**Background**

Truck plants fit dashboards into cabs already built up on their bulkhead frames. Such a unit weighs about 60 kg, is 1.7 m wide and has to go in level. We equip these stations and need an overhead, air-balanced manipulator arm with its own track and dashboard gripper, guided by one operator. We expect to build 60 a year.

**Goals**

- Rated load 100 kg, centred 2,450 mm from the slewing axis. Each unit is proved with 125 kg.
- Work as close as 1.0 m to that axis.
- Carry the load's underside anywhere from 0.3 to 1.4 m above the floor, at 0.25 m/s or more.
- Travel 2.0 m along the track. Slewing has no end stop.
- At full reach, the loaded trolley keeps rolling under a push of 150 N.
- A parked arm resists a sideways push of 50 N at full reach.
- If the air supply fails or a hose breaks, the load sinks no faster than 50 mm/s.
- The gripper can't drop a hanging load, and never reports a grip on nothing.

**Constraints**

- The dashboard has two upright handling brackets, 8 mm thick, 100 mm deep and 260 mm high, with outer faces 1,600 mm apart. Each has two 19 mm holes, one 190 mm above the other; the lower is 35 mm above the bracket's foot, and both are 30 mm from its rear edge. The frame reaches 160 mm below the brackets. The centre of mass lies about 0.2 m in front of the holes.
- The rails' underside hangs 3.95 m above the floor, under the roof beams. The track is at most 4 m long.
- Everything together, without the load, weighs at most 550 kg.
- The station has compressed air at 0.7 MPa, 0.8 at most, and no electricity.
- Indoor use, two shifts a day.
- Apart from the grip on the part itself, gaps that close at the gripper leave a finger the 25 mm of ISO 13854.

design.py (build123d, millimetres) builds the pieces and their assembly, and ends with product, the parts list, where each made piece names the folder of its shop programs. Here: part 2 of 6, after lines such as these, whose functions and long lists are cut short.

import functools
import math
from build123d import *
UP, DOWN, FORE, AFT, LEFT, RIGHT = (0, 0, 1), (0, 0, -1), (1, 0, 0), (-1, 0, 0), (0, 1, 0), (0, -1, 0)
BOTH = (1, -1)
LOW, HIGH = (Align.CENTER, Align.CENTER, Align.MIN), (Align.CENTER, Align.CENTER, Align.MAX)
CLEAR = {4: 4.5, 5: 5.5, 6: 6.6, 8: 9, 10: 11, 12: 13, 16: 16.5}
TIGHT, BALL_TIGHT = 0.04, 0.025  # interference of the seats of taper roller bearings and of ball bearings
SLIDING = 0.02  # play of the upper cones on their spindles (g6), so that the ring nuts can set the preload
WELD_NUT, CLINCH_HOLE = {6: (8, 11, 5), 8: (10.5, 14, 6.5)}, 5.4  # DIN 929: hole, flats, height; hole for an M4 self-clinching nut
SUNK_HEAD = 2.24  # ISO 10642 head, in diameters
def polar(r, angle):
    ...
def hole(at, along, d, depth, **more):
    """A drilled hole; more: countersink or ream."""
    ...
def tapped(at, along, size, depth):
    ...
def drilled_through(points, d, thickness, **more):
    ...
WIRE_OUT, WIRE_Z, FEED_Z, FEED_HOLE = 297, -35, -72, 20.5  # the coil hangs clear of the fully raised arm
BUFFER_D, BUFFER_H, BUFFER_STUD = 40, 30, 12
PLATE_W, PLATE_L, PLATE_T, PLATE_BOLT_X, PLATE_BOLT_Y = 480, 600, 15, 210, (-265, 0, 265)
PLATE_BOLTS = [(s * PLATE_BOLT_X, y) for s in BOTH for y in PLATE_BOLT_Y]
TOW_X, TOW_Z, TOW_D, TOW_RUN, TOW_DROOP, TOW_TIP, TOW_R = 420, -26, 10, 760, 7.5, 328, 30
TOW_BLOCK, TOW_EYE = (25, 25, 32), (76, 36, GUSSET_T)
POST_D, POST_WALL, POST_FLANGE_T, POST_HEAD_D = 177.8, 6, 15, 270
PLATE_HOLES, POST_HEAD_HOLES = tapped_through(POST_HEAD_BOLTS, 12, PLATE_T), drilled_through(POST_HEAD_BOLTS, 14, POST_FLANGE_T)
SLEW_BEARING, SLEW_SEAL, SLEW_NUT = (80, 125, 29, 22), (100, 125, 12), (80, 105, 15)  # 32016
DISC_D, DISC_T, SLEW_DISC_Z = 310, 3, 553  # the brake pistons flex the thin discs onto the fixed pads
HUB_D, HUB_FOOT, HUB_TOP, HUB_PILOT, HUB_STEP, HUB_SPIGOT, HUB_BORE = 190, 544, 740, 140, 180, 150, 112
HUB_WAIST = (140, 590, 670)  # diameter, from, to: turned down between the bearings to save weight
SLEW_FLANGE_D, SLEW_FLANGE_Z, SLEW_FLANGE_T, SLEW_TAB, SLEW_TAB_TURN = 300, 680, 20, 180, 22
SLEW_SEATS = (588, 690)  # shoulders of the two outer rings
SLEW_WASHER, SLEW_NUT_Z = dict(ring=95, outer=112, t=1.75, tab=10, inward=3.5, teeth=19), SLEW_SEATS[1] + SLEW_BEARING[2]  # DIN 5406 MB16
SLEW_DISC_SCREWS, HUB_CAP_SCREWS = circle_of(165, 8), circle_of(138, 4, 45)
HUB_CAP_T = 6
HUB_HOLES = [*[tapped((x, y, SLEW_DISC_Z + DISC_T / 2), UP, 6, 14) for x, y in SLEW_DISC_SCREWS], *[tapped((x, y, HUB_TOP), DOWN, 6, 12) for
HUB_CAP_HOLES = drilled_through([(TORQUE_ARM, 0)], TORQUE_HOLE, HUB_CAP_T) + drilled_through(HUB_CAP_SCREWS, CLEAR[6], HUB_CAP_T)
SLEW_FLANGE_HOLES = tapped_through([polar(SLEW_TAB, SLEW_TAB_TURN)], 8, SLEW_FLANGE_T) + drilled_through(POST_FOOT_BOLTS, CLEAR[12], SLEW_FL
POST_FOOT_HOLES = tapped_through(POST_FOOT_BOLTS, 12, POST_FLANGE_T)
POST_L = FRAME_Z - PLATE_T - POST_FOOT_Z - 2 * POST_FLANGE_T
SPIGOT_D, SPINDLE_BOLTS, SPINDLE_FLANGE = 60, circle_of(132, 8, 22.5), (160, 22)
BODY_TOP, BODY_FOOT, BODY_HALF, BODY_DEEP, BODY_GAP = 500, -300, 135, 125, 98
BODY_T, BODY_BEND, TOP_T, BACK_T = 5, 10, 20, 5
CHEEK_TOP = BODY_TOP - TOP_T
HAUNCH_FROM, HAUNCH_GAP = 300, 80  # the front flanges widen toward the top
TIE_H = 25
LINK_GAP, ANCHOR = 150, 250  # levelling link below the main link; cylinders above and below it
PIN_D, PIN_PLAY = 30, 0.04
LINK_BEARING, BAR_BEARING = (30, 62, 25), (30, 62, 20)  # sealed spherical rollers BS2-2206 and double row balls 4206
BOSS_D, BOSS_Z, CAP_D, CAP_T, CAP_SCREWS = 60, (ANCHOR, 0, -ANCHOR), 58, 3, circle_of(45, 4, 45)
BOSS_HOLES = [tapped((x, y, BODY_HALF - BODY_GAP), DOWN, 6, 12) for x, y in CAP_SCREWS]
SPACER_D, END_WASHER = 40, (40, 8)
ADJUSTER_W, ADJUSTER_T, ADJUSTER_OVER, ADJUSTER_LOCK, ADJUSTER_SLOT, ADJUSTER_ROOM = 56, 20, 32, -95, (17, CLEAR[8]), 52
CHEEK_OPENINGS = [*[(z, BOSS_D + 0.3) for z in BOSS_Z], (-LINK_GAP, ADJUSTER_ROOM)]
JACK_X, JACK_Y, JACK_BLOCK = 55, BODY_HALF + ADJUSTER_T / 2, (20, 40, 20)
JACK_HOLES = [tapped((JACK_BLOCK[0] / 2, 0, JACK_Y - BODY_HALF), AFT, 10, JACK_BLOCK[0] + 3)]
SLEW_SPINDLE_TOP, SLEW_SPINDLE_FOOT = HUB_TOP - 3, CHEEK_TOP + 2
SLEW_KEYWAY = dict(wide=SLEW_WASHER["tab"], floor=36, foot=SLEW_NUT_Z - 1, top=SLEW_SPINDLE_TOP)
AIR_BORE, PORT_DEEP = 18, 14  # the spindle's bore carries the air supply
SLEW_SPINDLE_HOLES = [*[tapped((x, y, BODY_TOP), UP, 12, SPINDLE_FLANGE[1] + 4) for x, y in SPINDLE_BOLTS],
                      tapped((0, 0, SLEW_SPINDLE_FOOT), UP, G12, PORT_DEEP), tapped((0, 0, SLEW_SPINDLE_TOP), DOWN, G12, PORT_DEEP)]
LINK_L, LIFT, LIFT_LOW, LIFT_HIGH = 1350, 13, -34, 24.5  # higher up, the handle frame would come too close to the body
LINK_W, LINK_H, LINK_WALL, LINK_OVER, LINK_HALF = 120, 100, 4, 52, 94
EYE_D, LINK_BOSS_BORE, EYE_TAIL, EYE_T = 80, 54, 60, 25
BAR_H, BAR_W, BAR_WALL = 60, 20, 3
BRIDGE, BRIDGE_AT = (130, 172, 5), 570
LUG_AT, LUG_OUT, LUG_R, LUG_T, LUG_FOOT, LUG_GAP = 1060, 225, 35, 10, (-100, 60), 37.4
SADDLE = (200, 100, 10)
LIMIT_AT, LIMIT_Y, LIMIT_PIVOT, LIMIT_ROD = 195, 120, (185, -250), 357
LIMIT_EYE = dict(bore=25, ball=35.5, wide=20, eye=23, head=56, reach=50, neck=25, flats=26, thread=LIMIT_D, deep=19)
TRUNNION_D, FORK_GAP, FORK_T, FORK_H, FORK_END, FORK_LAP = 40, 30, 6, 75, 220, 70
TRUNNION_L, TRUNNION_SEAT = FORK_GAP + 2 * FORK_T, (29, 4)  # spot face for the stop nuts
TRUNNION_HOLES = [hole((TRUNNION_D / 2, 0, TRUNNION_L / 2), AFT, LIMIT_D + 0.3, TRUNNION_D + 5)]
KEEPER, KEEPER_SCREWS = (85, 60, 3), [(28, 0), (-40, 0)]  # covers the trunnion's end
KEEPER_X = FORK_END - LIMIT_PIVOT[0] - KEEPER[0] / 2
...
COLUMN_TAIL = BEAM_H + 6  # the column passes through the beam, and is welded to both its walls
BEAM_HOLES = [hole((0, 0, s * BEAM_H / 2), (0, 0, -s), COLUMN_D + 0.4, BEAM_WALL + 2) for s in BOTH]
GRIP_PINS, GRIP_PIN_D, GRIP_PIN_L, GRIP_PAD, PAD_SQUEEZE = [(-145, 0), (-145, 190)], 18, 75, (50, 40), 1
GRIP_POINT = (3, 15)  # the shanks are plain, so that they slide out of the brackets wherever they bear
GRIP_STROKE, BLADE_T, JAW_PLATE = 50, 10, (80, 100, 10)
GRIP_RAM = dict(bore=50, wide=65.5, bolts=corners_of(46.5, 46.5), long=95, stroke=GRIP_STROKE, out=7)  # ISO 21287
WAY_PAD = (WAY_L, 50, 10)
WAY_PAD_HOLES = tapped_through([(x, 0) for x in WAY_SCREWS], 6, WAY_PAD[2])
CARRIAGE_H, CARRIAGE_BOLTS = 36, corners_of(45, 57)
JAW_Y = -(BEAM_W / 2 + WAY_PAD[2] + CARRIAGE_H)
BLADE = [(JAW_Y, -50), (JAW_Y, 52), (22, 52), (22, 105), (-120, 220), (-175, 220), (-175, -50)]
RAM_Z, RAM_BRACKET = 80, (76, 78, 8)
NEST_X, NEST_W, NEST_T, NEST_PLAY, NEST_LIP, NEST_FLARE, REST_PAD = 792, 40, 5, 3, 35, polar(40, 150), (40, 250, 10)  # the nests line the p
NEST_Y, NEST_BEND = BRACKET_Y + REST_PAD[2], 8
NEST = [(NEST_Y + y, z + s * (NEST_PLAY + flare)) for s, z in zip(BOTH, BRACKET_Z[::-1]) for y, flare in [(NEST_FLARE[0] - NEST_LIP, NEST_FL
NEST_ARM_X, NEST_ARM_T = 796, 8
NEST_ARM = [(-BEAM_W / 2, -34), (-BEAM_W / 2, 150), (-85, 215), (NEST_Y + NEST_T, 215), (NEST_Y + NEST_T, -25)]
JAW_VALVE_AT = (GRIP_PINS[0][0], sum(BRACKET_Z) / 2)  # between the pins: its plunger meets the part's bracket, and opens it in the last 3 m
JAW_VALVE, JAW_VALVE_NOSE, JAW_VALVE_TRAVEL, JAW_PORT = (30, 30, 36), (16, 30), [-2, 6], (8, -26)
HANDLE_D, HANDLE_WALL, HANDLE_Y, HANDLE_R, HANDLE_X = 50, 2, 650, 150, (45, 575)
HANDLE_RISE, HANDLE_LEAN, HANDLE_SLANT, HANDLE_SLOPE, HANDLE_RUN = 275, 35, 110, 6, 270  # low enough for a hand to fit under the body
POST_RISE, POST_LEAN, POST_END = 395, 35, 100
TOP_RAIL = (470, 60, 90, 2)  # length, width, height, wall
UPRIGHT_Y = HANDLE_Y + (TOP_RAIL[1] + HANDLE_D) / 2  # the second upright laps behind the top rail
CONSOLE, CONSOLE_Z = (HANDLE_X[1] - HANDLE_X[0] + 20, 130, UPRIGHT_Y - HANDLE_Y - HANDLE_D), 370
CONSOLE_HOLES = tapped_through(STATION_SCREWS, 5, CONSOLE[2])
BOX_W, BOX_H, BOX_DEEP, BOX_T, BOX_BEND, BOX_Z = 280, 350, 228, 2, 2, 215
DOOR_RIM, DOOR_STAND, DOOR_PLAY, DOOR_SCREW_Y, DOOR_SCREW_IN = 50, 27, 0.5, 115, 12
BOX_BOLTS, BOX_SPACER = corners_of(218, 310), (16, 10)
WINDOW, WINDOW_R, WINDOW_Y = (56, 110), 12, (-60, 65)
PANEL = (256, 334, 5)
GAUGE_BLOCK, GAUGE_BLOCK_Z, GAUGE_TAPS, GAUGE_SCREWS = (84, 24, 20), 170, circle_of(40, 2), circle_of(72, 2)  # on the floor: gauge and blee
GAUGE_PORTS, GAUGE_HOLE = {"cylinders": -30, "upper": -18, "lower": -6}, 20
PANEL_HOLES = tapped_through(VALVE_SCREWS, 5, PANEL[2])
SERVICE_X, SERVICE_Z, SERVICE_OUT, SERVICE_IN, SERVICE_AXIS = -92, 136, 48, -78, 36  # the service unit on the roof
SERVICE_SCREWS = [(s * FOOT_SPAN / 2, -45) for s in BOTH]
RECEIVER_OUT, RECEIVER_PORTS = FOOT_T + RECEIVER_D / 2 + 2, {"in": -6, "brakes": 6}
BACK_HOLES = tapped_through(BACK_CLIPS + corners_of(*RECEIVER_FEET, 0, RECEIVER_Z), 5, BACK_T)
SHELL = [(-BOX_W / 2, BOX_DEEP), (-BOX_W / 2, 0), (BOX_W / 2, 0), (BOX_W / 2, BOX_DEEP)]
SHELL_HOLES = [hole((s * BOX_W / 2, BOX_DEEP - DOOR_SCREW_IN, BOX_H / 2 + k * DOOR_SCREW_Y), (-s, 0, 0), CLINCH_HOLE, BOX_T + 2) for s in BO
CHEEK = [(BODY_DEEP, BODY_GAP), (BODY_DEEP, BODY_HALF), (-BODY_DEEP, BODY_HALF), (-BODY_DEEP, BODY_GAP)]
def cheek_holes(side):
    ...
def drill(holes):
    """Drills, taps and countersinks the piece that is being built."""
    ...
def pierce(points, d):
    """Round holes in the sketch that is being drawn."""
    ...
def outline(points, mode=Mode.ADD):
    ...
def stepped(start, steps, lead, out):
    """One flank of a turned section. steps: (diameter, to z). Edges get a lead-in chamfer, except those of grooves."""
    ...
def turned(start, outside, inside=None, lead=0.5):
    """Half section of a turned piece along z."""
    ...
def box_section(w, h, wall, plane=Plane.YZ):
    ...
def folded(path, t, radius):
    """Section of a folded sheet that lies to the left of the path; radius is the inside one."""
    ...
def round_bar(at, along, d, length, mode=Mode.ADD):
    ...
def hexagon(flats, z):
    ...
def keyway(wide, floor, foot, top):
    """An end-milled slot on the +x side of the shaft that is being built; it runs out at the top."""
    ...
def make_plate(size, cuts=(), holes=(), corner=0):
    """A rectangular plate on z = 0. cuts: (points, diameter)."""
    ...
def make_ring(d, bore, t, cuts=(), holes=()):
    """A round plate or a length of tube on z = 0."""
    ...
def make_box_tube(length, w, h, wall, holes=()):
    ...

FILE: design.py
def bent_path(moves, start=(0, 0, 0), heading=LEFT, toward=UP):
    """Centre line of a bent rod or tube. moves: ("FEED", length), ("TURN", angle), ("BEND", angle, radius)."""
    at, heading, toward, edges = Vector(start), Vector(heading), Vector(toward), []
    for word, size, *radius in moves:
        if word == "FEED":
            edges.append(Edge.make_line(at, at := at + heading * size))
        elif word == "TURN":
            toward = toward.rotate(Axis((0, 0, 0), heading), size)
        else:
            centre, about = at + toward * radius[0], Axis((0, 0, 0), heading.cross(toward))
            toward = toward.rotate(about, size)
            edges.append(Edge.make_tangent_arc(at, heading, at := centre - toward * radius[0]))
            heading = heading.rotate(about, size)
    return Wire(edges)


def make_bent(moves, d, wall=0):
    with BuildPart() as bar:
        with BuildSketch(Plane.XZ):
            Circle(d / 2)
            if wall:
                Circle(d / 2 - wall, mode=Mode.SUBTRACT)
        sweep(path=bent_path(moves))
    return bar.part


TOW_BENDS = [("FEED", TOW_RUN), ("TURN", 180), ("BEND", TOW_DROOP, TOW_R), ("FEED", TOW_TIP)]


def make_tow_arm():
    return make_bent(TOW_BENDS, TOW_D)


def make_tow_eye():
    long, wide, t = TOW_EYE
    with BuildPart() as eye:
        with BuildSketch():
            with Locations(((wide - long) / 2, 0)):
                SlotOverall(long, wide)
            pierce([(0, 0)], FEED_HOLE)
        extrude(amount=t)
    return eye.part


def make_trolley_plate():
    return make_plate((PLATE_W, PLATE_L, PLATE_T), [([(0, 0)], 120), (PLATE_BOLTS, CLEAR[12])], PLATE_HOLES, 10)


def make_post():
    return make_ring(POST_D, POST_D - 2 * POST_WALL, POST_L)


def make_post_head():
    return make_ring(POST_HEAD_D, HUB_SPIGOT, POST_FLANGE_T, holes=POST_HEAD_HOLES)


def make_post_foot():
    return make_ring(SLEW_FLANGE_D - 10, HUB_SPIGOT + 0.4, POST_FLANGE_T, holes=POST_FOOT_HOLES)


# ======== Slew unit

def make_slew_hub():
    seat = SLEW_BEARING[1] - TIGHT
    with BuildPart() as hub:
        revolve(turned(HUB_FOOT, [(HUB_PILOT, SLEW_DISC_Z + DISC_T / 2), (HUB_D, HUB_WAIST[1]), HUB_WAIST[::2], (HUB_D, SLEW_FLANGE_Z), (HUB_STEP, SLEW_FLANGE_Z + SLEW_FLANGE_T), (HUB_SPIGOT, HUB_TOP)],
                       [(seat, SLEW_SEATS[0]), (HUB_BORE, SLEW_SEATS[1]), (seat, HUB_TOP)], 1), Axis.Z)
        drill(HUB_HOLES)
    return hub.part


def make_slew_flange():
    with BuildPart() as flange:
        with BuildSketch():
            Circle(SLEW_FLANGE_D / 2)
            SlotCenterPoint(polar(SLEW_TAB - 25, SLEW_TAB_TURN), polar(SLEW_TAB, SLEW_TAB_TURN), BUFFER_D)  # lug for the sector buffer; no striker is fitted, so the slew is endless
            Circle(HUB_STEP / 2 + 0.2, mode=Mode.SUBTRACT)
        extrude(amount=SLEW_FLANGE_T)
        drill(SLEW_FLANGE_HOLES)
    return flange.part


def make_slew_spindle():
    d, _, wide, _ = SLEW_BEARING
    with BuildPart() as spindle:
        revolve(turned(SLEW_SPINDLE_FOOT, [(SPIGOT_D, BODY_TOP), (SPINDLE_FLANGE[0], BODY_TOP + SPINDLE_FLANGE[1]), (SLEW_SEAL[0], SLEW_SEATS[0] - wide), (d + TIGHT, SLEW_SEATS[0]), (d - SLIDING, SLEW_NUT_Z - 4), (d - 3, SLEW_NUT_Z), (d, SLEW_SPINDLE_TOP)],
                       [(AIR_BORE, SLEW_SPINDLE_TOP)], 1), Axis.Z)
        keyway(**SLEW_KEYWAY)
        drill(SLEW_SPINDLE_HOLES)
    return spindle.part


def make_slew_disc():
    return make_ring(DISC_D, HUB_PILOT + 0.3, DISC_T, [(SLEW_DISC_SCREWS, CLEAR[6])])


def make_hub_cap():
    return make_ring(HUB_SPIGOT - 1, 40, HUB_CAP_T, holes=HUB_CAP_HOLES)


# ======== Body

def make_left_cheek():
    wide = [(BODY_DEEP, HAUNCH_GAP), *CHEEK[1:]]
    with BuildPart() as cheek:
        extrude(Pos(0, 0, BODY_FOOT) * folded(wide, BODY_T, BODY_BEND), CHEEK_TOP - BODY_FOOT)
        with BuildSketch(Plane.YZ):
            outline([(HAUNCH_GAP, BODY_FOOT), (BODY_GAP, BODY_FOOT), (BODY_GAP, HAUNCH_FROM), (HAUNCH_GAP, CHEEK_TOP - TIE_H)])
        extrude(amount=BODY_DEEP, mode=Mode.SUBTRACT)
        for z, d in CHEEK_OPENINGS:
            round_bar((0, BODY_HALF, z), RIGHT, d, BODY_T, Mode.SUBTRACT)
        drill(cheek_holes(1))
    return cheek.part


def make_right_cheek():
    with BuildPart() as cheek:
        mirror(make_left_cheek(), Plane.XZ)
    return cheek.part


TOP_PLATE_HOLES = drilled_through(SPINDLE_BOLTS, CLEAR[12], TOP_T)


def make_top_plate():
    return make_plate((2 * BODY_DEEP, 2 * BODY_HALF, TOP_T), [([(0, 0)], SPIGOT_D + 0.3)], TOP_PLATE_HOLES, BODY_BEND + BODY_T)


def hose_windows(y=0):
    with Locations(*[(0, y + at) for at in WINDOW_Y]):
        RectangleRounded(*WINDOW, WINDOW_R, mode=Mode.SUBTRACT)


def make_back_plate():
    with BuildPart() as plate:
        with BuildSketch():
            with Locations((0, BODY_FOOT)):
                Rectangle(2 * BODY_GAP, CHEEK_TOP - BODY_FOOT, align=(Align.CENTER, Align.MIN))
            hose_windows(BOX_Z)
            with Locations((0, BOX_Z + BOX_H / 2 + SERVICE_AXIS + 10)):
                SlotOverall(176, 44, mode=Mode.SUBTRACT)  # supply hose
        extrude(amount=BACK_T)
        drill(BACK_HOLES)
    return plate.part


def make_front_tie():
    return make_plate((2 * HAUNCH_GAP, TIE_H, BODY_T))


def make_pivot_boss():
    with BuildPart() as boss:
        revolve(turned(0, [(BOSS_D, BODY_HALF - BODY_GAP)], [(PIN_D, BODY_HALF - BODY_GAP)], 1), Axis.Z)
        drill(BOSS_HOLES)
    return boss.part


def make_pin_cap():
    return make_ring(CAP_D, 14, CAP_T, [(CAP_SCREWS, CLEAR[6])])


def make_adjuster():
    """Hangs on the main pin and carries the levelling link's pin: two jack screws swing it to set the elbow axis plumb."""
    with BuildPart() as strip:
        with BuildSketch():
            with Locations((0, -LINK_GAP / 2)):
                RectangleRounded(ADJUSTER_W, LINK_GAP + 2 * ADJUSTER_OVER, 14)
            pierce([(0, 0), (0, -LINK_GAP)], PIN_D)
            with Locations((0, ADJUSTER_LOCK)):
                SlotOverall(*ADJUSTER_SLOT, mode=Mode.SUBTRACT)
        extrude(amount=ADJUSTER_T)
    return strip.part


def make_jack_block():
    return make_plate(JACK_BLOCK, holes=JACK_HOLES)


def fork_plate(start, holes=()):
    with BuildPart() as plate:
        with BuildSketch():
            with Locations((start - LIMIT_PIVOT[0], 0)):
                Rectangle(FORK_END - start, FORK_H, align=(Align.MIN, Align.CENTER))
            pierce([(0, 0)], TRUNNION_D + 0.3)
        extrude(amount=FORK_T)
        drill(holes)
    return plate.part


def make_outer_fork_plate():
    return fork_plate(FORK_LAP, FORK_HOLES)


def make_keeper():
    return make_plate(KEEPER, [([(x - KEEPER_X, y) for x, y in KEEPER_SCREWS], CLEAR[5])], corner=3)


def make_inner_fork_plate():
    return fork_plate(BODY_DEEP)


def make_body_ear():
    with BuildPart() as ear:
        with BuildSketch():
            SlotOverall(2 * BODY_EAR[0], BODY_EAR[1])
            Rectangle(*BODY_EAR, align=(Align.MAX, Align.CENTER), mode=Mode.SUBTRACT)
        extrude(amount=FORK_T)
    return ear.part


def make_fork_end():
    return make_plate((TRUNNION_L, FORK_H, FORK_T))


def make_trunnion():
    with BuildPart() as trunnion:
        revolve(turned(0, [(TRUNNION_D, TRUNNION_L)], lead=1), Axis.Z)
        round_bar((-TRUNNION_D / 2, 0, TRUNNION_L / 2), FORE, *TRUNNION_SEAT, Mode.SUBTRACT)
        drill(TRUNNION_HOLES)
    return trunnion.part


# ======== Pins and spacers

BODY_PIN_L, HEAD_PIN_L, LUG_PIN_L, ANCHOR_PIN_L = 2 * (BODY_HALF + ADJUSTER_T), 2 * HEAD_HALF, LUG_GAP + 2 * LUG_T, 2 * BODY_HALF - 0.4


def pin_holes(length):
    return [tapped((0, 0, 0), UP, 10, 19), tapped((0, 0, length), DOWN, 10, 19)]


def pivot_pin(length, holes=()):
    with BuildPart() as pin:
        revolve(turned(0, [(PIN_D - PIN_PLAY, length)], lead=1), Axis.Z)
        drill(holes)
    return pin.part


def make_body_pin():
    return pivot_pin(BODY_PIN_L, pin_holes(BODY_PIN_L))


def make_head_pin():
    return pivot_pin(HEAD_PIN_L, pin_holes(HEAD_PIN_L))


def make_lug_pin():
    return pivot_pin(LUG_PIN_L, pin_holes(LUG_PIN_L))


def make_anchor_pin():
    return pivot_pin(ANCHOR_PIN_L)


END_WASHER_HOLES = [hole((0, 0, END_WASHER[1]), DOWN, CLEAR[10], END_WASHER[1] + 4, countersink=10 * SUNK_HEAD)]


def make_end_washer():
    with BuildPart() as washer:
        revolve(turned(0, [END_WASHER], lead=1), Axis.Z)
        drill(END_WASHER_HOLES)
    return washer.part


def spacer(length):
    """The nominal length: it is faced to suit the welded fork."""
    with BuildPart() as sleeve:
        revolve(turned(0, [(SPACER_D, length)], [(PIN_D + 0.2, length)]), Axis.Z)
    return sleeve.part


def make_thrust_ring():
    return spacer(BODY_GAP - LINK_HALF)


def make_link_spacer():
    return spacer(BODY_HALF - LINK_HALF)


def make_anchor_spacer():
    """The cup slides over the ball by its mouth; the plain end is faced to suit the welded fork."""
    length = BODY_GAP - LUG_GAP / 2
    with BuildPart() as sleeve:
        revolve(turned(-CUP_DEEP, [(CUP_D, CUP_FLOOR), (SPACER_D, length)], [(CUP_BORE, 0), (PIN_D + 0.2, length)]), Axis.Z)
        Box(CUP_D, CUP_MOUTH, CUP_DEEP, align=(Align.MIN, Align.CENTER, Align.MAX), mode=Mode.SUBTRACT)
    return sleeve.part


# ======== Links

LINK_BORES = [(0, EYE_D + 0.2), (LINK_L, EYE_D + 0.2), (LIMIT_AT, STUB_TAIL_D + 0.2)]


def make_main_link():
    with BuildPart() as link:
        extrude(box_section(LINK_W, LINK_H, LINK_WALL, Plane.YZ.offset(-LINK_OVER)), LINK_L + 2 * LINK_OVER)
        for x, d in LINK_BORES:
            round_bar((x, -LINK_W / 2, 0), LEFT, d, LINK_W, Mode.SUBTRACT)
    return link.part


def make_link_boss():
    _, seat, wide = LINK_BEARING
    with BuildPart() as boss:
        revolve(turned(-LINK_HALF, [(EYE_D, LINK_HALF)], [(seat - BALL_TIGHT, wide - LINK_HALF), (LINK_BOSS_BORE, LINK_HALF - wide), (seat - BALL_TIGHT, LINK_HALF)], 0.8), Axis.Z)
    return boss.part


def make_saddle():
    return make_plate(SADDLE, corner=10)


def make_lug():
    foot = LINK_H / 2 + SADDLE[2] - LUG_OUT
    touch = [polar(LUG_R, math.degrees(math.atan2(foot, x) + s * math.acos(LUG_R / math.hypot(x, foot)))) for x, s in zip(LUG_FOOT, (-1, 1))]
    with BuildPart() as lug:
        with BuildSketch():
            with BuildLine():
                Polyline(touch[0], (LUG_FOOT[0], foot), (LUG_FOOT[1], foot), touch[1])
                ThreePointArc(touch[1], (0, LUG_R), touch[0])
            make_face()
            pierce([(0, 0)], PIN_D)
        extrude(amount=LUG_T)
    return lug.part


STUB_HOLES = pin_holes(STUB_END)[1:]


def make_limiter_stub():
    tail, nose, pin = STUB_TAIL_D / 2, LIMIT_SPACER[0] / 2, (LIMIT_EYE["bore"] - PIN_PLAY) / 2
    with BuildPart() as stub:
        with BuildSketch(Plane.XZ):
            outline([(0, -LINK_W - 6), (tail - 1, -LINK_W - 6), (tail, -LINK_W - 5), (tail, 0), (STUB_D / 2, 0), (STUB_D / 2, 12), (nose, STUB_L - 4), (nose, STUB_L),
                     (pin, STUB_L), (pin, STUB_END - 1), (pin - 1, STUB_END), (0, STUB_END)])
        revolve(axis=Axis.Z)
        drill(STUB_HOLES)
    return stub.part


def make_levelling_bar():
    return make_box_tube(LINK_L - 2 * EYE_TAIL, BAR_W, BAR_H, BAR_WALL)


def make_bar_eye():
    _, seat, wide = BAR_BEARING
    with BuildPart() as eye:
        with BuildSketch():
            Circle(EYE_D / 2)
            Rectangle(EYE_TAIL, BAR_H, align=(Align.MIN, Align.CENTER))
            pierce([(0, 0)], LINK_BOSS_BORE)
        extrude(amount=EYE_T)
        round_bar((0, 0, EYE_T), DOWN, seat - BALL_TIGHT, wide, Mode.SUBTRACT)
    return eye.part


def make_bridge():
    return make_plate(BRIDGE, corner=5)


# ======== Lift cylinder

def make_barrel():
    with BuildPart() as barrel:
        revolve(turned(0, [(BARREL_D, BARREL_L)], [(BORE, BARREL_L)], 1), Axis.Z)
    return barrel.part


COVER_SPIGOT_STEPS = [(BORE - 0.1, COVER_GROOVE[0]), (COVER_RING[0], COVER_GROOVE[1]), (BORE - 0.1, COVER_T + COVER_SPIGOT)]
GLAND_BORE = [(ROD_D + 0.5, ROD_SEAL_AT), (ROD_SEAL[0], ROD_SEAL_AT + ROD_SEAL[1] + 1), (ROD_D + 0.5, COVER_T + COVER_SPIGOT - ROD_BUSH[1]), (ROD_BUSH[0], COVER_T + COVER_SPIGOT)]
COVER_SWING = 224  # clears the corners


def rear_cover_section():
    return turned(0, [(COVER_SWING, COVER_T), *COVER_SPIGOT_STEPS], lead=1)


def front_cover_section():
    return turned(-NOSE_L, [(NOSE_D, 0), (COVER_SWING, COVER_T), *COVER_SPIGOT_STEPS], GLAND_BORE, 1)


def cover_outline():
    quarter = [(COVER_W / 2, COVER_FLAT / 2), (COVER_CORNER, COVER_CORNER), (COVER_FLAT / 2, COVER_W / 2)]
    with BuildSketch() as plan:
        outline([tuple(Vector(point).rotate(Axis.Z, 90 * k))[:2] for k in range(4) for point in quarter])
        fillet(plan.vertices().sort_by_distance((0, 0, 0))[-4:], COVER_R)
    return plan.sketch


def cylinder_cover(section, holes):
    with BuildPart() as cover:
        revolve(section, Axis.Z)
        extrude(cover_outline(), COVER_W, both=True, mode=Mode.INTERSECT)
        drill(holes)
    return cover.part


def make_rear_cover():
    return cylinder_cover(rear_cover_section(), REAR_COVER_HOLES)


def make_front_cover():
    return cylinder_cover(front_cover_section(), FRONT_COVER_HOLES)


def make_piston():
    land = BORE - 0.6
    with BuildPart() as piston:
        revolve(turned(0, [(land, PISTON_SEAL[1]), PISTON_SEAL[::2], (land, PISTON_BAND[1]), PISTON_BAND[::2], (land, PISTON_T)], [(20, PISTON_T)], 1), Axis.Z)
    return piston.part


ROD_RING, ROD_RING_AT = (16.8, 2), 47  # seals the piston on the rod


def make_piston_rod():
    with BuildPart() as rod:
        revolve(turned(0, [(20, PISTON_STUD), (16.4, PISTON_STUD + 5), (20, ROD_RING_AT - 1.4), (ROD_RING[0], ROD_RING_AT + 1.4), (20, PISTON_STUD + PISTON_T),
                           (ROD_GROUND, ROD_L - ROD_THREAD), (24, ROD_L - ROD_THREAD + 4), (27, ROD_L)], lead=1), Axis.Z)
        with BuildSketch(Plane.XZ):
            with Locations((0, ROD_L - ROD_THREAD)):
                outline([(ROD_LEAD[0] / 2, 0), (ROD_GROUND / 2, -ROD_LEAD[1]), (ROD_D, 0)])
        revolve(axis=Axis.Z, mode=Mode.SUBTRACT)
    return rod.part


def stop_tube(length):
    with BuildPart() as tube:
        revolve(turned(0, [(BUMPER_D, length)], [(ROD_D + 0.1, length)], 1), Axis.Z)
    return tube.part


def make_stop_tube():
    return stop_tube(STOP_TUBE_L[0])


def make_long_stop_tube():
    return stop_tube(STOP_TUBE_L[1])


def make_tie_rod():
    with BuildPart() as rod:
        Cylinder(6, TIE_L, align=LOW)
        chamfer(rod.edges().filter_by(GeomType.CIRCLE), 1)
    return rod.part


# ======== Head and elbow

def make_head_side():
    with BuildPart() as side:
        with BuildSketch() as blank:
            outline(HEAD_SIDE)
            fillet([v for v in blank.vertices() if v.Y > 0], 25)
            pierce([(-HEAD_OUT, 0), (-HEAD_OUT, -LINK_GAP)], PIN_D)
        extrude(amount=HEAD_T)
        drill(HEAD_SIDE_HOLES)
    return side.part


def make_stop_plate():
    return make_plate(STOP_PLATE)


def make_stop_wedge():
    with BuildPart() as wedge:
        with BuildSketch():
            outline([(x, s * (WEDGE_HALF - x * math.tan(math.radians(WEDGE_TAPER)))) for s in BOTH for x in (s * WEDGE_L / 2, -s * WEDGE_L / 2)])
        extrude(amount=WEDGE_H)
        drill(WEDGE_HOLES)
    return wedge.part


def make_head_face():
    return make_plate((2 * HEAD_HALF, FACE_TOP - FACE_FOOT, FACE_T))


def make_shelf():
    with BuildPart() as shelf:
        with BuildSketch():
            outline(SHELF)
            pierce([(0, 0)], HOUSING_D + 0.3)
        extrude(amount=SHELF_T)
        drill(SHELF_HOLES)
    return shelf.part


def make_elbow_housing():
    seat = ELBOW_BEARING[1] - TIGHT
    with BuildPart() as housing:
        revolve(turned(HOUSING_FOOT, [(HOUSING_D, HOUSING_TOP)], [(seat, ELBOW_SEATS[0]), (HOUSING_BORE, ELBOW_SEATS[1]), (seat, HOUSING_TOP)], 1), Axis.Z)
        drill(ELBOW_GREASE)
    return housing.part


def make_elbow_spindle():
    d, _, wide, _ = ELBOW_BEARING
    with BuildPart() as spindle:
        revolve(turned(ELBOW_FLANGE_Z, [(SPIGOT_D, ELBOW_DISC_Z + DISC_T / 2), (ELBOW_FLANGE_D, HOUSING_FOOT - 3), (ELBOW_SEAL[0], ELBOW_SEATS[0] - wide), (d + TIGHT, ELBOW_SEATS[0]), (d - SLIDING, ELBOW_NUT_Z - 3), (d - 2.4, ELBOW_NUT_Z), (d, ELBOW_SPINDLE_TOP)],
                       [(ELBOW_BORE, ELBOW_SPINDLE_TOP)], 1), Axis.Z)
        keyway(**ELBOW_KEYWAY)
        drill(ELBOW_SPINDLE_HOLES)
    return spindle.part


def make_seal_collar():
    with BuildPart() as collar:
        revolve(turned(0, [(ELBOW_SEAL[0], COLLAR_H)], [(ELBOW_BEARING[0] + 0.1, COLLAR_H)], 1), Axis.Z)
    return collar.part


def make_elbow_disc():
    return make_ring(DISC_D, SPIGOT_D + 0.3, DISC_T, [(ELBOW_BOLTS, CLEAR[10])])


def hood_openings():
    """In the hood's front face, from its middle and the hood's lower edge."""
    with BuildSketch() as openings:
        with Locations((0, HOOD_WINDOW_Z - HOOD_FOOT)):
            RectangleRounded(*HOOD_WINDOW, 4)
        with Locations(*[(0, z - HOOD_FOOT) for z in SHELF_Z]):
            Circle(CLEAR[5] / 2)
    return openings.sketch


def make_elbow_hood():
    with BuildPart() as hood:
        extrude(folded(HOOD, HOOD_T, HOOD_BEND), HOOD_TOP - HOOD_FOOT)
        extrude(Plane.YZ * hood_openings(), HOOD[2][0], mode=Mode.SUBTRACT)
    return hood.part


# ======== Disc brake

def calliper_section():
    return turned(CALLIPER_FOOT, [(1.5 * CALLIPER_W, CALLIPER_TOP)], [(CALLIPER_BORE, CLIP_Z), (CLIP_D, CLIP_Z + CLIP_T + 0.15), (CALLIPER_BORE, CALLIPER_FLOOR), (0, CALLIPER_TOP)], 1)


def make_calliper():
    with BuildPart() as block:
        revolve(calliper_section(), Axis.Z)
        Box(CALLIPER_W, CALLIPER_W, CALLIPER_TOP, align=LOW, mode=Mode.INTERSECT)
        drill(CALLIPER_HOLES)
    return block.part


BRAKE_JAW = [(-JAW_TOE_W / 2, JAW_TOE), (JAW_TOE_W / 2, JAW_TOE), (CALLIPER_W / 2, JAW_KNEE), (CALLIPER_W / 2, CALLIPER_TOP), (-CALLIPER_W / 2, CALLIPER_TOP), (-CALLIPER_W / 2, JAW_KNEE)]


def make_calliper_jaw():
    back = CALLIPER_W / 2 + JAW_T
    with BuildPart() as jaw:
        with BuildSketch(Plane.XZ.offset(-back)):
            outline(BRAKE_JAW)
        extrude(amount=back + PAD_D / 2)
        with Locations((0, CALLIPER_W / 2, JAW_TOE + JAW_TOE_T)):
            Box(2 * CALLIPER_W, CALLIPER_W, 2 * CALLIPER_TOP, align=(Align.CENTER, Align.MAX, Align.MIN), mode=Mode.SUBTRACT)
        drill(BRAKE_JAW_HOLES)
    return jaw.part

BRAKE_RING_Z = CALLIPER_FLOOR - BRAKE_PISTON_T / 2 - 1


def make_brake_piston():
    land = CALLIPER_BORE - 0.1
    with BuildPart() as piston:
        revolve(turned(DISC_T / 2 + PAD_GAP + PAD_T, [(PAD_D, CALLIPER_FLOOR - BRAKE_PISTON_T), (land, BRAKE_RING_Z - 2), (BRAKE_RING[0], BRAKE_RING_Z + 2), (land, CALLIPER_FLOOR - 1.5), (20, CALLIPER_FLOOR)]), Axis.Z)
    return piston.part


PAD_SCREW_END, PAD_SCREW_SLOT = JAW_TOE - 9, 2


def make_pad_screw():
    """Carries the fixed pad, and sets its gap to the disc."""
    face = -(DISC_T / 2 + PAD_SET + PAD_T)
    with BuildPart() as screw:
        revolve(turned(PAD_SCREW_END, [(10, face - 6), (7.7, face - 3), (PAD_D, face)]), Axis.Z)
        with Locations((0, 0, PAD_SCREW_END)):
            Box(12, PAD_SCREW_SLOT, PAD_SCREW_SLOT, align=LOW, mode=Mode.SUBTRACT)
    return screw.part


def make_brake_pad():
    return make_ring(PAD_D, 0, PAD_T)


def make_brake_lug():
    with BuildPart() as lug:
        with BuildSketch():
            with Locations((0, BRAKE_LUG_FOOT)):
                Rectangle(2 * (-FACE_X - PAD_X), SLEW_DISC_Z - BODY_TOP - BRAKE_LUG_FOOT, align=(Align.CENTER, Align.MIN))
        extrude(amount=BRAKE_LUG_T)
        drill(BRAKE_LUG_HOLES)
    return lug.part


# ======== Forearm

ARM_FLANGE_HOLES = drilled_through(ELBOW_BOLTS, CLEAR[10], ELBOW_FLANGE_T)


def make_arm_flange():
    return make_ring(ELBOW_FLANGE_D, SPIGOT_D + 0.3, ELBOW_FLANGE_T, holes=ARM_FLANGE_HOLES)


ARM_HUB_L, ARM_HUB_HOLE_Z = ELBOW_FLANGE_Z - ARM_HUB_FOOT, ARM_TOP - ARM_H / 2 - ARM_HUB_FOOT


def make_arm_hub():
    with BuildPart() as hub:
        Cylinder(ARM_HUB_D / 2, ARM_HUB_L, align=LOW)
        Cylinder(ARM_HUB_D / 2 - ARM_HUB_WALL, ARM_HUB_L, align=LOW, mode=Mode.SUBTRACT)
        round_bar((0, 0, ARM_HUB_HOLE_Z), FORE, HAND_HOLE, ARM_HUB_D, Mode.SUBTRACT)  # hose way
    return hub.part


def make_parking_tail():
    with BuildPart() as tail:
        with BuildSketch():
            RectangleRounded(TAIL_L, TAIL_W, 6, align=(Align.MAX, Align.CENTER))
            pierce([(0, 0)], ARM_HUB_D)
        extrude(amount=TAIL_T)
        drill(TAIL_HOLES)
    return tail.part


ROOT_START = 20


def make_root_tube():
    with BuildPart() as tube:
        extrude(box_section(ARM_W, ARM_H, ARM_WALL, Plane.YZ.offset(ROOT_START)), ROOT_END - ROOT_START)
        Cylinder(ARM_HUB_D / 2, ARM_H, mode=Mode.SUBTRACT)
    return tube.part


def make_knee_cheek():
    with BuildPart() as cheek:
        with BuildSketch() as blank:
            outline(KNEE_OUTER + KNEE_INNER)
            fillet(blank.vertices().sort_by_distance((*KNEE_OUTER[1], 0))[0], WRAP_BEND + ARM_WALL)
            pierce([KNEE_HOLE], HAND_HOLE)
        extrude(amount=ARM_WALL)
    return cheek.part


def make_knee_back():
    with BuildPart() as strip:
        extrude(folded(KNEE_OUTER, ARM_WALL, WRAP_BEND), WRAP_W)
    return strip.part


def make_knee_throat():
    return make_plate((math.dist(*KNEE_INNER), WRAP_W, ARM_WALL))


def make_drop_tube():
    return make_box_tube(DROP_TOP - DROP_FOOT, ARM_W, ARM_H, ARM_WALL)


def crank_cheek(cuts, ears=()):
    with BuildPart() as cheek:
        with BuildSketch() as blank:
            outline(CRANK_OUTER + CRANK_INNER)
            for path, r in ((CRANK_OUTER, WRAP_BEND + ARM_WALL), (CRANK_INNER, CRANK_SWEEP)):
                fillet([blank.vertices().sort_by_distance((*p, 0))[0] for p in path[1:3]], r)
            for at in ears:
                SlotCenterPoint(Vector(at) + polar(CRANK_EAR / 3, 45), at, CRANK_EAR)
            for at, d in [(CRANK_HOLE, HAND_HOLE), *cuts]:
                pierce([at], d)
        extrude(amount=ARM_WALL)
    return cheek.part


def make_near_crank_cheek():
    return crank_cheek([(HOSE_HOLE_AT, HOSE_HOLE), (CORNER_HOLE_AT, CORNER_HOLE), (CRANK_EAR_AT, CLEAR[6]), *[(at, WELD_NUT[6][0]) for at in GRAB_SCREWS]], [CRANK_EAR_AT])


def make_far_crank_cheek():
    return crank_cheek([])


def make_crank_floor():
    with BuildPart() as strip:
        extrude(folded(CRANK_OUTER, ARM_WALL, WRAP_BEND), WRAP_W)
        round_bar((LOOP_X, END_TOP - ARM_H, WRAP_W / 2), LEFT, LOOP_HOLE, ARM_WALL, Mode.SUBTRACT)
    return strip.part


def make_crank_roof():
    with BuildPart() as strip:
        extrude(folded(CRANK_INNER, ARM_WALL, CRANK_SWEEP), WRAP_W)
        drill(CRANK_ROOF_HOLES)
    return strip.part


def make_tie_bridge():
    long, high, t = TIE_BRIDGE
    with BuildPart() as bridge:
        with BuildSketch():
            Rectangle(long, high, align=(Align.CENTER, Align.MIN))
            RectangleRounded(long - 22, 2 * high - 12, 3, mode=Mode.SUBTRACT)
        extrude(amount=t)
    return bridge.part


def make_end_plate():
    return make_plate(END_PLATE, corner=4)


def make_bulkhead():
    return make_plate(BULKHEAD, [([(COUPLING_OUT - BULKHEAD[0] / 2, z - END_TOP + ARM_H / 2) for z in COUPLING_Z], 12.3)])


# ======== Wrist and swivel

def make_wrist_block():
    with BuildPart() as block:
        with Locations((WRIST_BACK, WRIST_Y, WRIST_FOOT)):
            Box(WRIST_FRONT - WRIST_BACK, WRIST_W, WRIST_TOP - WRIST_FOOT, align=(Align.MIN, Align.CENTER, Align.MIN))
        round_bar((0, 0, WRIST_FOOT), UP, WRIST_BORE, WRIST_TOP - WRIST_FOOT, Mode.SUBTRACT)
        with Locations((0, LEVER_FLOOR, LEVER_Z)):
            Box(-2 * WRIST_BACK, WRIST_W, LEVER_SLOT, align=(Align.CENTER, Align.MAX, Align.CENTER), mode=Mode.SUBTRACT)
        with BuildSketch(Plane((0, WRIST_NEAR, LEVER_Z), x_dir=FORE, z_dir=LEFT)):
            RectangleRounded(*SHOE_POCKET)
        extrude(amount=SHOE_POCKET_DEEP, mode=Mode.SUBTRACT)
        round_bar((LEVER_PUSH, LEVER_FACE, LEVER_Z), LEFT, LEVER_SPRING["outer"] + 1, LEVER_SPRING["fitted"], Mode.SUBTRACT)
        drill(WRIST_HOLES)
    return block.part


def make_brake_lever():
    """The cylinder pushes its tail, and its crowned nose the shoe."""
    (x, y), tip = LEVER_PIVOT, LEVER_PUSH - 12
    front, back, heel = SHOE_BACK - LEVER_RELIEF, y - LEVER_EYE / 2, LEVER_FACE - LEVER_TAIL_W
    with BuildPart() as lever:
        with BuildSketch():
            with Locations((0, SHOE_BACK)):
                Circle(LEVER_NOSE_R, align=(Align.CENTER, Align.MAX))
                Rectangle(LEVER_NOSE_R, 2 * LEVER_RELIEF, mode=Mode.INTERSECT)
            outline([(x, front), (LEVER_CRANK[0], front), (LEVER_CRANK[1], LEVER_FACE), (tip, LEVER_FACE), (tip, heel), (LEVER_CRANK[1], heel), (LEVER_CRANK[0], back), (x, back)])
            with Locations(LEVER_PIVOT):
                Circle(LEVER_EYE / 2)
        extrude(amount=LEVER_T)
        drill(LEVER_HOLES)
    return lever.part


def make_shoe_plate():
    return make_plate(SHOE, corner=SHOE_R)


def make_brake_drum():
    with BuildPart() as drum:
        revolve(turned(SWIVEL_NUT_TOP, [(SWIVEL_SEAL[0], DRUM_FOOT), (DRUM_D, DRUM_TOP)],
                       [(SWIVEL_NUT[0] + 2, SWIVEL_THREAD_END + 1), (DRUM_SEAT, DRUM_FLOOR), (DRUM_CUP, DRUM_TOP)], 0.8), Axis.Z)
        with Locations((0, 0, DRUM_TOP)):
            Box(DRUM_KEYWAY_R, DRUM_KEY[0], DRUM_TOP - SWIVEL_NUT_TOP, align=(Align.MIN, Align.CENTER, Align.MAX), mode=Mode.SUBTRACT)
        drill(DRUM_HOLES)
    return drum.part


def make_swivel_adapter():
    with BuildPart() as adapter:
        revolve(turned(SWIVEL_TOP, [(SWIVEL_FLANGE_D, WRIST_FOOT), (WRIST_BORE - 0.05, ADAPTER_TOP)],
                       [(SWIVEL_PILOT[0], SWIVEL_TOP + SWIVEL_PILOT[1] + 1), (SWIVEL_WASHER["outer"] + 3, ADAPTER_TOP - SWIVEL_SEAL[2]), (SWIVEL_SEAL[1] - TIGHT, ADAPTER_TOP)]), Axis.Z)
        for x, y in ADAPTER_SCREWS:
            round_bar((x, y, SWIVEL_TOP), UP, 14, ADAPTER_SUNK, Mode.SUBTRACT)
        drill(ADAPTER_HOLES)
    return adapter.part


def make_swivel_housing():
    seat, top = SWIVEL_BEARING[1] - TIGHT, SWIVEL_TOP + SWIVEL_PILOT[1]
    seams = [step for z in SWIVEL_SEAMS for step in ((SWIVEL_D, z), (SWIVEL_D - 2, z + 2))]  # two turned rings
    with BuildPart() as housing:
        revolve(turned(SWIVEL_FOOT, [*seams, (SWIVEL_D, SWIVEL_TOP - SWIVEL_FLANGE_T), (SWIVEL_FLANGE_D, SWIVEL_TOP), (SWIVEL_PILOT[0] - 0.05, top)],
                       [(seat, SWIVEL_SEATS[0]), (SWIVEL_BORE, SWIVEL_SEATS[1]), (seat, top)], 1), Axis.Z)
        drill(SWIVEL_HOLES)
    return housing.part


def make_swivel_spindle():
    d, _, wide, _ = SWIVEL_BEARING
    seat = DRUM_SEAT - PIN_PLAY
    with BuildPart() as spindle:
        revolve(turned(TOOL_FACE - 6, [(SPIGOT_D, TOOL_FACE), (TOOL_FLANGE_D, TOOL_FACE + TOOL_FLANGE_T), (SWIVEL_SEAL[0], SWIVEL_SEATS[0] - wide), (d + TIGHT, SWIVEL_SEATS[0]), (d - SLIDING, SWIVEL_NUT_Z - 3), (d - 2.4, SWIVEL_NUT_Z), (d, SWIVEL_THREAD_END),
                                       (seat, DRUM_CIRCLIP_Z), (DRUM_CIRCLIP["groove"], DRUM_CIRCLIP_Z + DRUM_CIRCLIP["t"] + 0.1), (seat, SWIVEL_SPINDLE_TOP)],
                       [(HOSE_BORE, SWIVEL_SPINDLE_TOP)], 0.7), Axis.Z)
        keyway(**SWIVEL_KEYWAY)
        drill(SWIVEL_SPINDLE_HOLES)
    return spindle.part


# ======== Gripper

def make_tool_flange():
    return make_ring(TOOL_FLANGE_D, SPIGOT_D + 0.3, TOOL_FLANGE_T, holes=TOOL_FLANGE_HOLES)


TOOL_FLANGE_HOLES = drilled_through(TOOL_BOLTS, CLEAR[10], TOOL_FLANGE_T)


def make_column():
    with BuildPart() as column:
        round_bar((0, 0, -COLUMN_TAIL), UP, COLUMN_D, COLUMN_TAIL + COLUMN_L)
        Hole(COLUMN_D / 2 - COLUMN_WALL)
        round_bar((0, 0, COLUMN_HOLE_Z), FORE, COLUMN_HOLE, COLUMN_D, Mode.SUBTRACT)
    return column.part


def make_beam():
    return make_box_tube(BEAM_L, BEAM_W, BEAM_H, BEAM_WALL, BEAM_HOLES)


def make_way_pad():
    return make_plate(WAY_PAD, holes=WAY_PAD_HOLES, corner=4)


def make_ram_bracket():
    return make_plate(RAM_BRACKET, [([(x, y + RAM_Z - BEAM_H / 2 - RAM_BRACKET[1] / 2) for x, y in GRIP_RAM["bolts"]], CLEAR[8])])


def make_nest():
    with BuildPart() as nest:
        extrude(folded(NEST, NEST_T, NEST_BEND), NEST_W)
    return nest.part


def make_nest_arm():
    with BuildPart() as arm:
        with BuildSketch():
            outline(NEST_ARM)
        extrude(amount=NEST_ARM_T)
    return arm.part


def make_jaw_plate():
    return make_plate(JAW_PLATE, [(CARRIAGE_BOLTS, CLEAR[8])])


def make_jaw_arm():
    with BuildPart() as arm:
        with BuildSketch() as blank:
            outline(BLADE)
            fillet([v for v in blank.vertices() if abs(v.X - JAW_Y) > 1], 15)
            pierce(GRIP_PINS, 12.2)
            pierce([(0, RAM_Z)], CLEAR[10])
            pierce([JAW_VALVE_AT], CLEAR[JAW_VALVE_NOSE[0]])
        extrude(amount=BLADE_T)
    return arm.part


GRIP_STUD = 25


def make_grip_pin():
    r, (tip, taper) = GRIP_PIN_D / 2, GRIP_POINT
    with BuildPart() as pin:
        with BuildSketch(Plane.XZ):
            outline([(0, -GRIP_STUD), *stepped(-GRIP_STUD, [(12, -9), (9.4, -5.5), (12, 0)], 1, 1)[:-2], (6, 0),
                     (r, 0), (r, GRIP_PIN_L - taper), (tip / 2, GRIP_PIN_L), (0, GRIP_PIN_L)])
        revolve(axis=Axis.Z)
    return pin.part


HANDLE_FOOT = [("FEED", HANDLE_Y - BEAM_W / 2 - HANDLE_R), ("BEND", 90, HANDLE_R)]
BOW_BENDS = [*HANDLE_FOOT, ("FEED", HANDLE_RISE), ("TURN", 90), ("BEND", HANDLE_LEAN, HANDLE_R), ("FEED", HANDLE_SLANT), ("BEND", 90 - HANDLE_LEAN - HANDLE_SLOPE, HANDLE_R), ("FEED", HANDLE_RUN)]
TOP_RAIL_AT = Pos(bent_path(BOW_BENDS, (HANDLE_X[0], BEAM_W / 2, 0)) @ 1) * Rot(0, -HANDLE_SLOPE, 0)  # where the bow ends and the top rail begins
RAIL_CAP_T = 3
UPRIGHT_BENDS = [("FEED", UPRIGHT_Y - BEAM_W / 2 - HANDLE_R), ("BEND", 90, HANDLE_R), ("FEED", POST_RISE), ("TURN", 90), ("BEND", POST_LEAN, HANDLE_R), ("FEED", POST_END)]
UPRIGHT_PATH = bent_path(UPRIGHT_BENDS, (HANDLE_X[1], BEAM_W / 2, 0))


def make_handle_bow():
    return make_bent(BOW_BENDS, HANDLE_D, HANDLE_WALL)


def make_handle_upright():
    return make_bent(UPRIGHT_BENDS, HANDLE_D, HANDLE_WALL)


def make_top_rail():
    return make_box_tube(*TOP_RAIL)


def make_rail_cap():
    return make_plate((*TOP_RAIL[1:3], RAIL_CAP_T), [([(0, 0)], 5)], corner=2 * TOP_RAIL[3])


def make_console():
    return make_plate(CONSOLE, holes=CONSOLE_HOLES)


# ======== Control box

def box_openings():
    """In the wall that lies on the body, from its middle and the box's upper edge."""
    with BuildSketch() as openings:
        with Locations(*[(0, BOX_H / 2 - y) for y in WINDOW_Y]):
            RectangleRounded(*WINDOW, WINDOW_R)
        with Locations(*[(x, BOX_H / 2 + y) for x, y in BOX_BOLTS]):
            Circle(CLEAR[8] / 2)
    return openings.sketch


def make_box_shell():
    with BuildPart() as shell:
        extrude(folded(SHELL, BOX_T, BOX_BEND), BOX_H)
        extrude(Plane.XZ * box_openings(), -BOX_T, mode=Mode.SUBTRACT)
        drill(SHELL_HOLES)
    return shell.part


def box_end(cuts):
    with BuildPart() as end:
        with BuildSketch() as blank:
            Rectangle(BOX_W, BOX_DEEP, align=(Align.CENTER, Align.MAX))
            fillet(blank.vertices().group_by(Axis.Y)[-1], BOX_BEND + BOX_T)
            for x, z, d in cuts:
                pierce([(SERVICE_X + x, -SERVICE_Z - z)], d)
        extrude(amount=BOX_T)
    return end.part


def make_box_roof():
    return box_end([(0, 0, 48), (0, SERVICE_OUT, 26), *[(x, z, CLEAR[5]) for x, z in SERVICE_SCREWS]])


def make_box_floor():
    return box_end([(0, 0, 12), (-SERVICE_X, RECEIVER_OUT - SERVICE_Z, LOOP_HOLE),  # exhaust and drain; the receiver's hoses
                    *[(x - SERVICE_X, GAUGE_BLOCK_Z - SERVICE_Z, d) for points, d in ((GAUGE_TAPS, GAUGE_HOLE), (GAUGE_SCREWS, CLEAR[5])) for x, _ in points]])


DOOR_W, DOOR_H = BOX_W + 2 * BOX_T + 2 * DOOR_PLAY, BOX_H + 4 * BOX_T + 2 * DOOR_PLAY
DOOR_RELIEF = BOX_BEND + BOX_T


def make_box_door():
    with BuildPart() as door:
        for span, length, plane in ((DOOR_W, DOOR_H, Plane.XZ), (DOOR_H, DOOR_W, Plane.YZ)):
            rims = folded([(-span / 2, DOOR_RIM), (-span / 2, 0), (span / 2, 0), (span / 2, DOOR_RIM)], BOX_T, BOX_BEND)
            extrude(plane * rims, length / 2 - DOOR_RELIEF, both=True)
        for s in BOTH:
            round_bar((-DOOR_W / 2, s * DOOR_SCREW_Y, DOOR_STAND + DOOR_SCREW_IN), FORE, CLEAR[4], DOOR_W, Mode.SUBTRACT)
    return door.part


def make_valve_panel():
    with BuildPart() as panel:
        with BuildSketch():
            RectangleRounded(*PANEL[:2], 5)
            hose_windows()
            pierce(BOX_BOLTS, CLEAR[8])
        extrude(amount=PANEL[2])
        drill(PANEL_HOLES)
    return panel.part


# ======== Standard parts

FLATS = {5: 8, 6: 10, 8: 13, 10: 16, 12: 18, 16: 24, 20: 30, 27: 41}
NUT_H = {5: 4.7, 6: 5.2, 10: 8.4, 12: 10.8, 16: 14.8, 20: 18}


def hex_head(flats, height):
    """A hexagon with chamfered corners on z = 0."""
    extrude(hexagon(flats, 0), height)
    with BuildSketch(Plane.XZ) as half:
        outline([(0, 0), (flats / 2, 0), (0.6 * flats, 0.07 * flats), (0.6 * flats, height - 0.07 * flats), (flats / 2, height), (0, height)])
    revolve(half.sketch, Axis.Z, mode=Mode.INTERSECT)


@functools.cache
def make_hex_bolt(d, length):
    with BuildPart() as bolt:
        hex_head(FLATS[d], {6: 4, 8: 5.3, 10: 6.4, 12: 7.5}[d])
        Cylinder(d / 2, length, align=HIGH)
    return bolt.part


@functools.cache
def make_nut(d, height=None, flats=None):
    with BuildPart() as nut:
        hex_head(flats or FLATS[d], height or NUT_H[d])
        Hole(d / 2)
    return nut.part


def make_weld_nut(d):
    pilot, flats, high = WELD_NUT[d]
    with BuildPart() as nut:
        extrude(hexagon(flats, 0), high)
        Cylinder(pilot / 2 - 0.05, 0.8, align=HIGH)
        Hole(d / 2)
    return nut.part


def make_clinch_nut():
    with BuildPart() as nut:
        Cylinder(7.9 / 2, 2, align=LOW)
        Cylinder(CLINCH_HOLE / 2, 0.9, align=HIGH)
        Hole(2)
    return nut.part


@functools.cache
def make_nylon_nut(d):
    with BuildPart() as nut:
        hex_head(FLATS[d], NUT_H[d])
        round_bar((0, 0, NUT_H[d]), UP, FLATS[d] - 0.8, 0.3 * d)
        Hole(d / 2)
    return nut.part


@functools.cache
def make_cap_screw(d, length):
    head, key = {5: (8.5, 4), 6: (10, 5), 8: (13, 6), 10: (16, 8), 12: (18, 10)}[d]
    with BuildPart() as screw:
        revolve(turned(-length, [(d, 0), (head, d)], lead=0.3), Axis.Z)
        extrude(hexagon(key, d), -0.55 * d, mode=Mode.SUBTRACT)
    return screw.part


@functools.cache
def make_button_screw(d, length):
    head, key = {4: (7.6, 2.5), 5: (9.5, 3), 6: (10.5, 4)}[d]
    with BuildPart() as screw:
        Cylinder(head / 2, 0.55 * d, align=LOW)
        fillet(screw.edges().sort_by(Axis.Z)[-1], 0.45 * d)
        Cylinder(d / 2, length, align=HIGH)
        extrude(hexagon(key, 0.55 * d), -0.35 * d, mode=Mode.SUBTRACT)
    return screw.part


def make_sunk_screw(d, length):
    rim = SUNK_HEAD * d / 2
    with BuildPart() as screw:
        Cone(d / 2, rim, rim - d / 2, align=HIGH)
        Cylinder(d / 2, length, align=HIGH)
        extrude(hexagon({6: 4, 10: 6}[d], 0), -0.4 * d, mode=Mode.SUBTRACT)
    return screw.part


def make_stud(d, length):
    with BuildPart() as stud:
        revolve(turned(-length, [(d, 0)]), Axis.Z)
    return stud.part


def make_split_ring(outer, inner, t):
    with BuildPart() as clip:
        with BuildSketch():
            Circle(outer / 2)
            Circle(inner / 2, mode=Mode.SUBTRACT)
            Rectangle(outer, 7, align=(Align.MIN, Align.CENTER), mode=Mode.SUBTRACT)
        extrude(amount=t)
    return clip.part


CIRCLIP_GAP, CIRCLIP_EAR, CIRCLIP_HOLE = 3.6, 4, 2  # between the lugs; a lug's width; plier holes


def make_circlip(groove, t, band, lug):
    inner, across = groove / 2, (CIRCLIP_GAP + CIRCLIP_EAR) / 2
    with BuildPart() as ring:
        with BuildSketch() as flat:
            with Locations((0, 0.2 * band)):
                Circle(inner + 0.8 * band)  # off centre: the ring thins towards its lugs
            with Locations((-across, -0.6 * inner), (across, -0.6 * inner)):
                Rectangle(CIRCLIP_EAR, inner + lug, align=(Align.CENTER, Align.MAX))
            Circle(inner + lug, mode=Mode.INTERSECT)
            Circle(inner, mode=Mode.SUBTRACT)
            Rectangle(CIRCLIP_GAP, inner + 2 * lug, align=(Align.CENTER, Align.MAX), mode=Mode.SUBTRACT)
            fillet(flat.vertices(), 0.15 * band)
            pierce([(s * across, -math.sqrt((inner + lug - CIRCLIP_HOLE) ** 2 - across**2)) for s in BOTH], CIRCLIP_HOLE)
        extrude(amount=t)
    return ring.part


def make_key(wide, high, long):
    with BuildPart() as key:
        with BuildSketch():
            SlotOverall(long, wide)
        extrude(amount=high)
    return key.part


GREASE_NIPPLE_D = 6  # thread, major diameter
GREASE_NIPPLE_DEEP = 5.5  # length of the thread
GREASE_NIPPLE_AF = 7  # hexagon, across flats
GREASE_NIPPLE_BODY = 3  # height of the hexagon
GREASE_NIPPLE_ANGLE = 0  # the head's lean from the thread's axis
GREASE_NIPPLE_Z = 3  # height at which the head's axis leaves the thread's
GREASE_NIPPLE_OUT = 0  # along the head's axis to its foot
GREASE_NIPPLE_HEAD = 6.5  # diameter of the head's bead, which the coupler grips


def make_grease_nipple():
    lean = math.radians(GREASE_NIPPLE_ANGLE)
    along = (math.sin(lean), 0, math.cos(lean))
    with BuildPart() as nipple:
        Cylinder(GREASE_NIPPLE_D / 2, GREASE_NIPPLE_DEEP, align=(Align.CENTER, Align.CENTER, Align.MAX))
        chamfer(nipple.edges().group_by(Axis.Z)[0], 0.6)
        with BuildSketch():
            RegularPolygon(GREASE_NIPPLE_AF / 2, 6, major_radius=False, rotation=30)  # a flat faces +x
        extrude(amount=GREASE_NIPPLE_BODY)
        with BuildSketch(Plane(origin=(0, 0, GREASE_NIPPLE_Z), x_dir=(along[2], 0, -along[0]), z_dir=(0, -1, 0))):  # half the head
            f = GREASE_NIPPLE_OUT
            Polygon((0, 0), (3, 0), (3, f), (2.45, f + 1.4), (2.45, f + 2.8), (GREASE_NIPPLE_HEAD / 2, f + 3.8), (GREASE_NIPPLE_HEAD / 2, f + 4.9), (1.6, f + 7.5), (0, f + 7.5), align=None)
        revolve(axis=Axis((0, 0, GREASE_NIPPLE_Z), along))
        with Locations(Plane(origin=(0, 0, GREASE_NIPPLE_Z), x_dir=(along[2], 0, -along[0]), z_dir=along).offset(GREASE_NIPPLE_OUT + 7.5)):
            Cylinder(1, 1, mode=Mode.SUBTRACT)
            with Locations((0, 0, -0.9)):
                Sphere(0.9)  # the ball that closes it
        with Locations((0, 0, -GREASE_NIPPLE_DEEP)):
            Cylinder(1.25, GREASE_NIPPLE_DEEP + GREASE_NIPPLE_Z, align=(Align.CENTER, Align.CENTER, Align.MIN), mode=Mode.SUBTRACT)
    return nipple.part
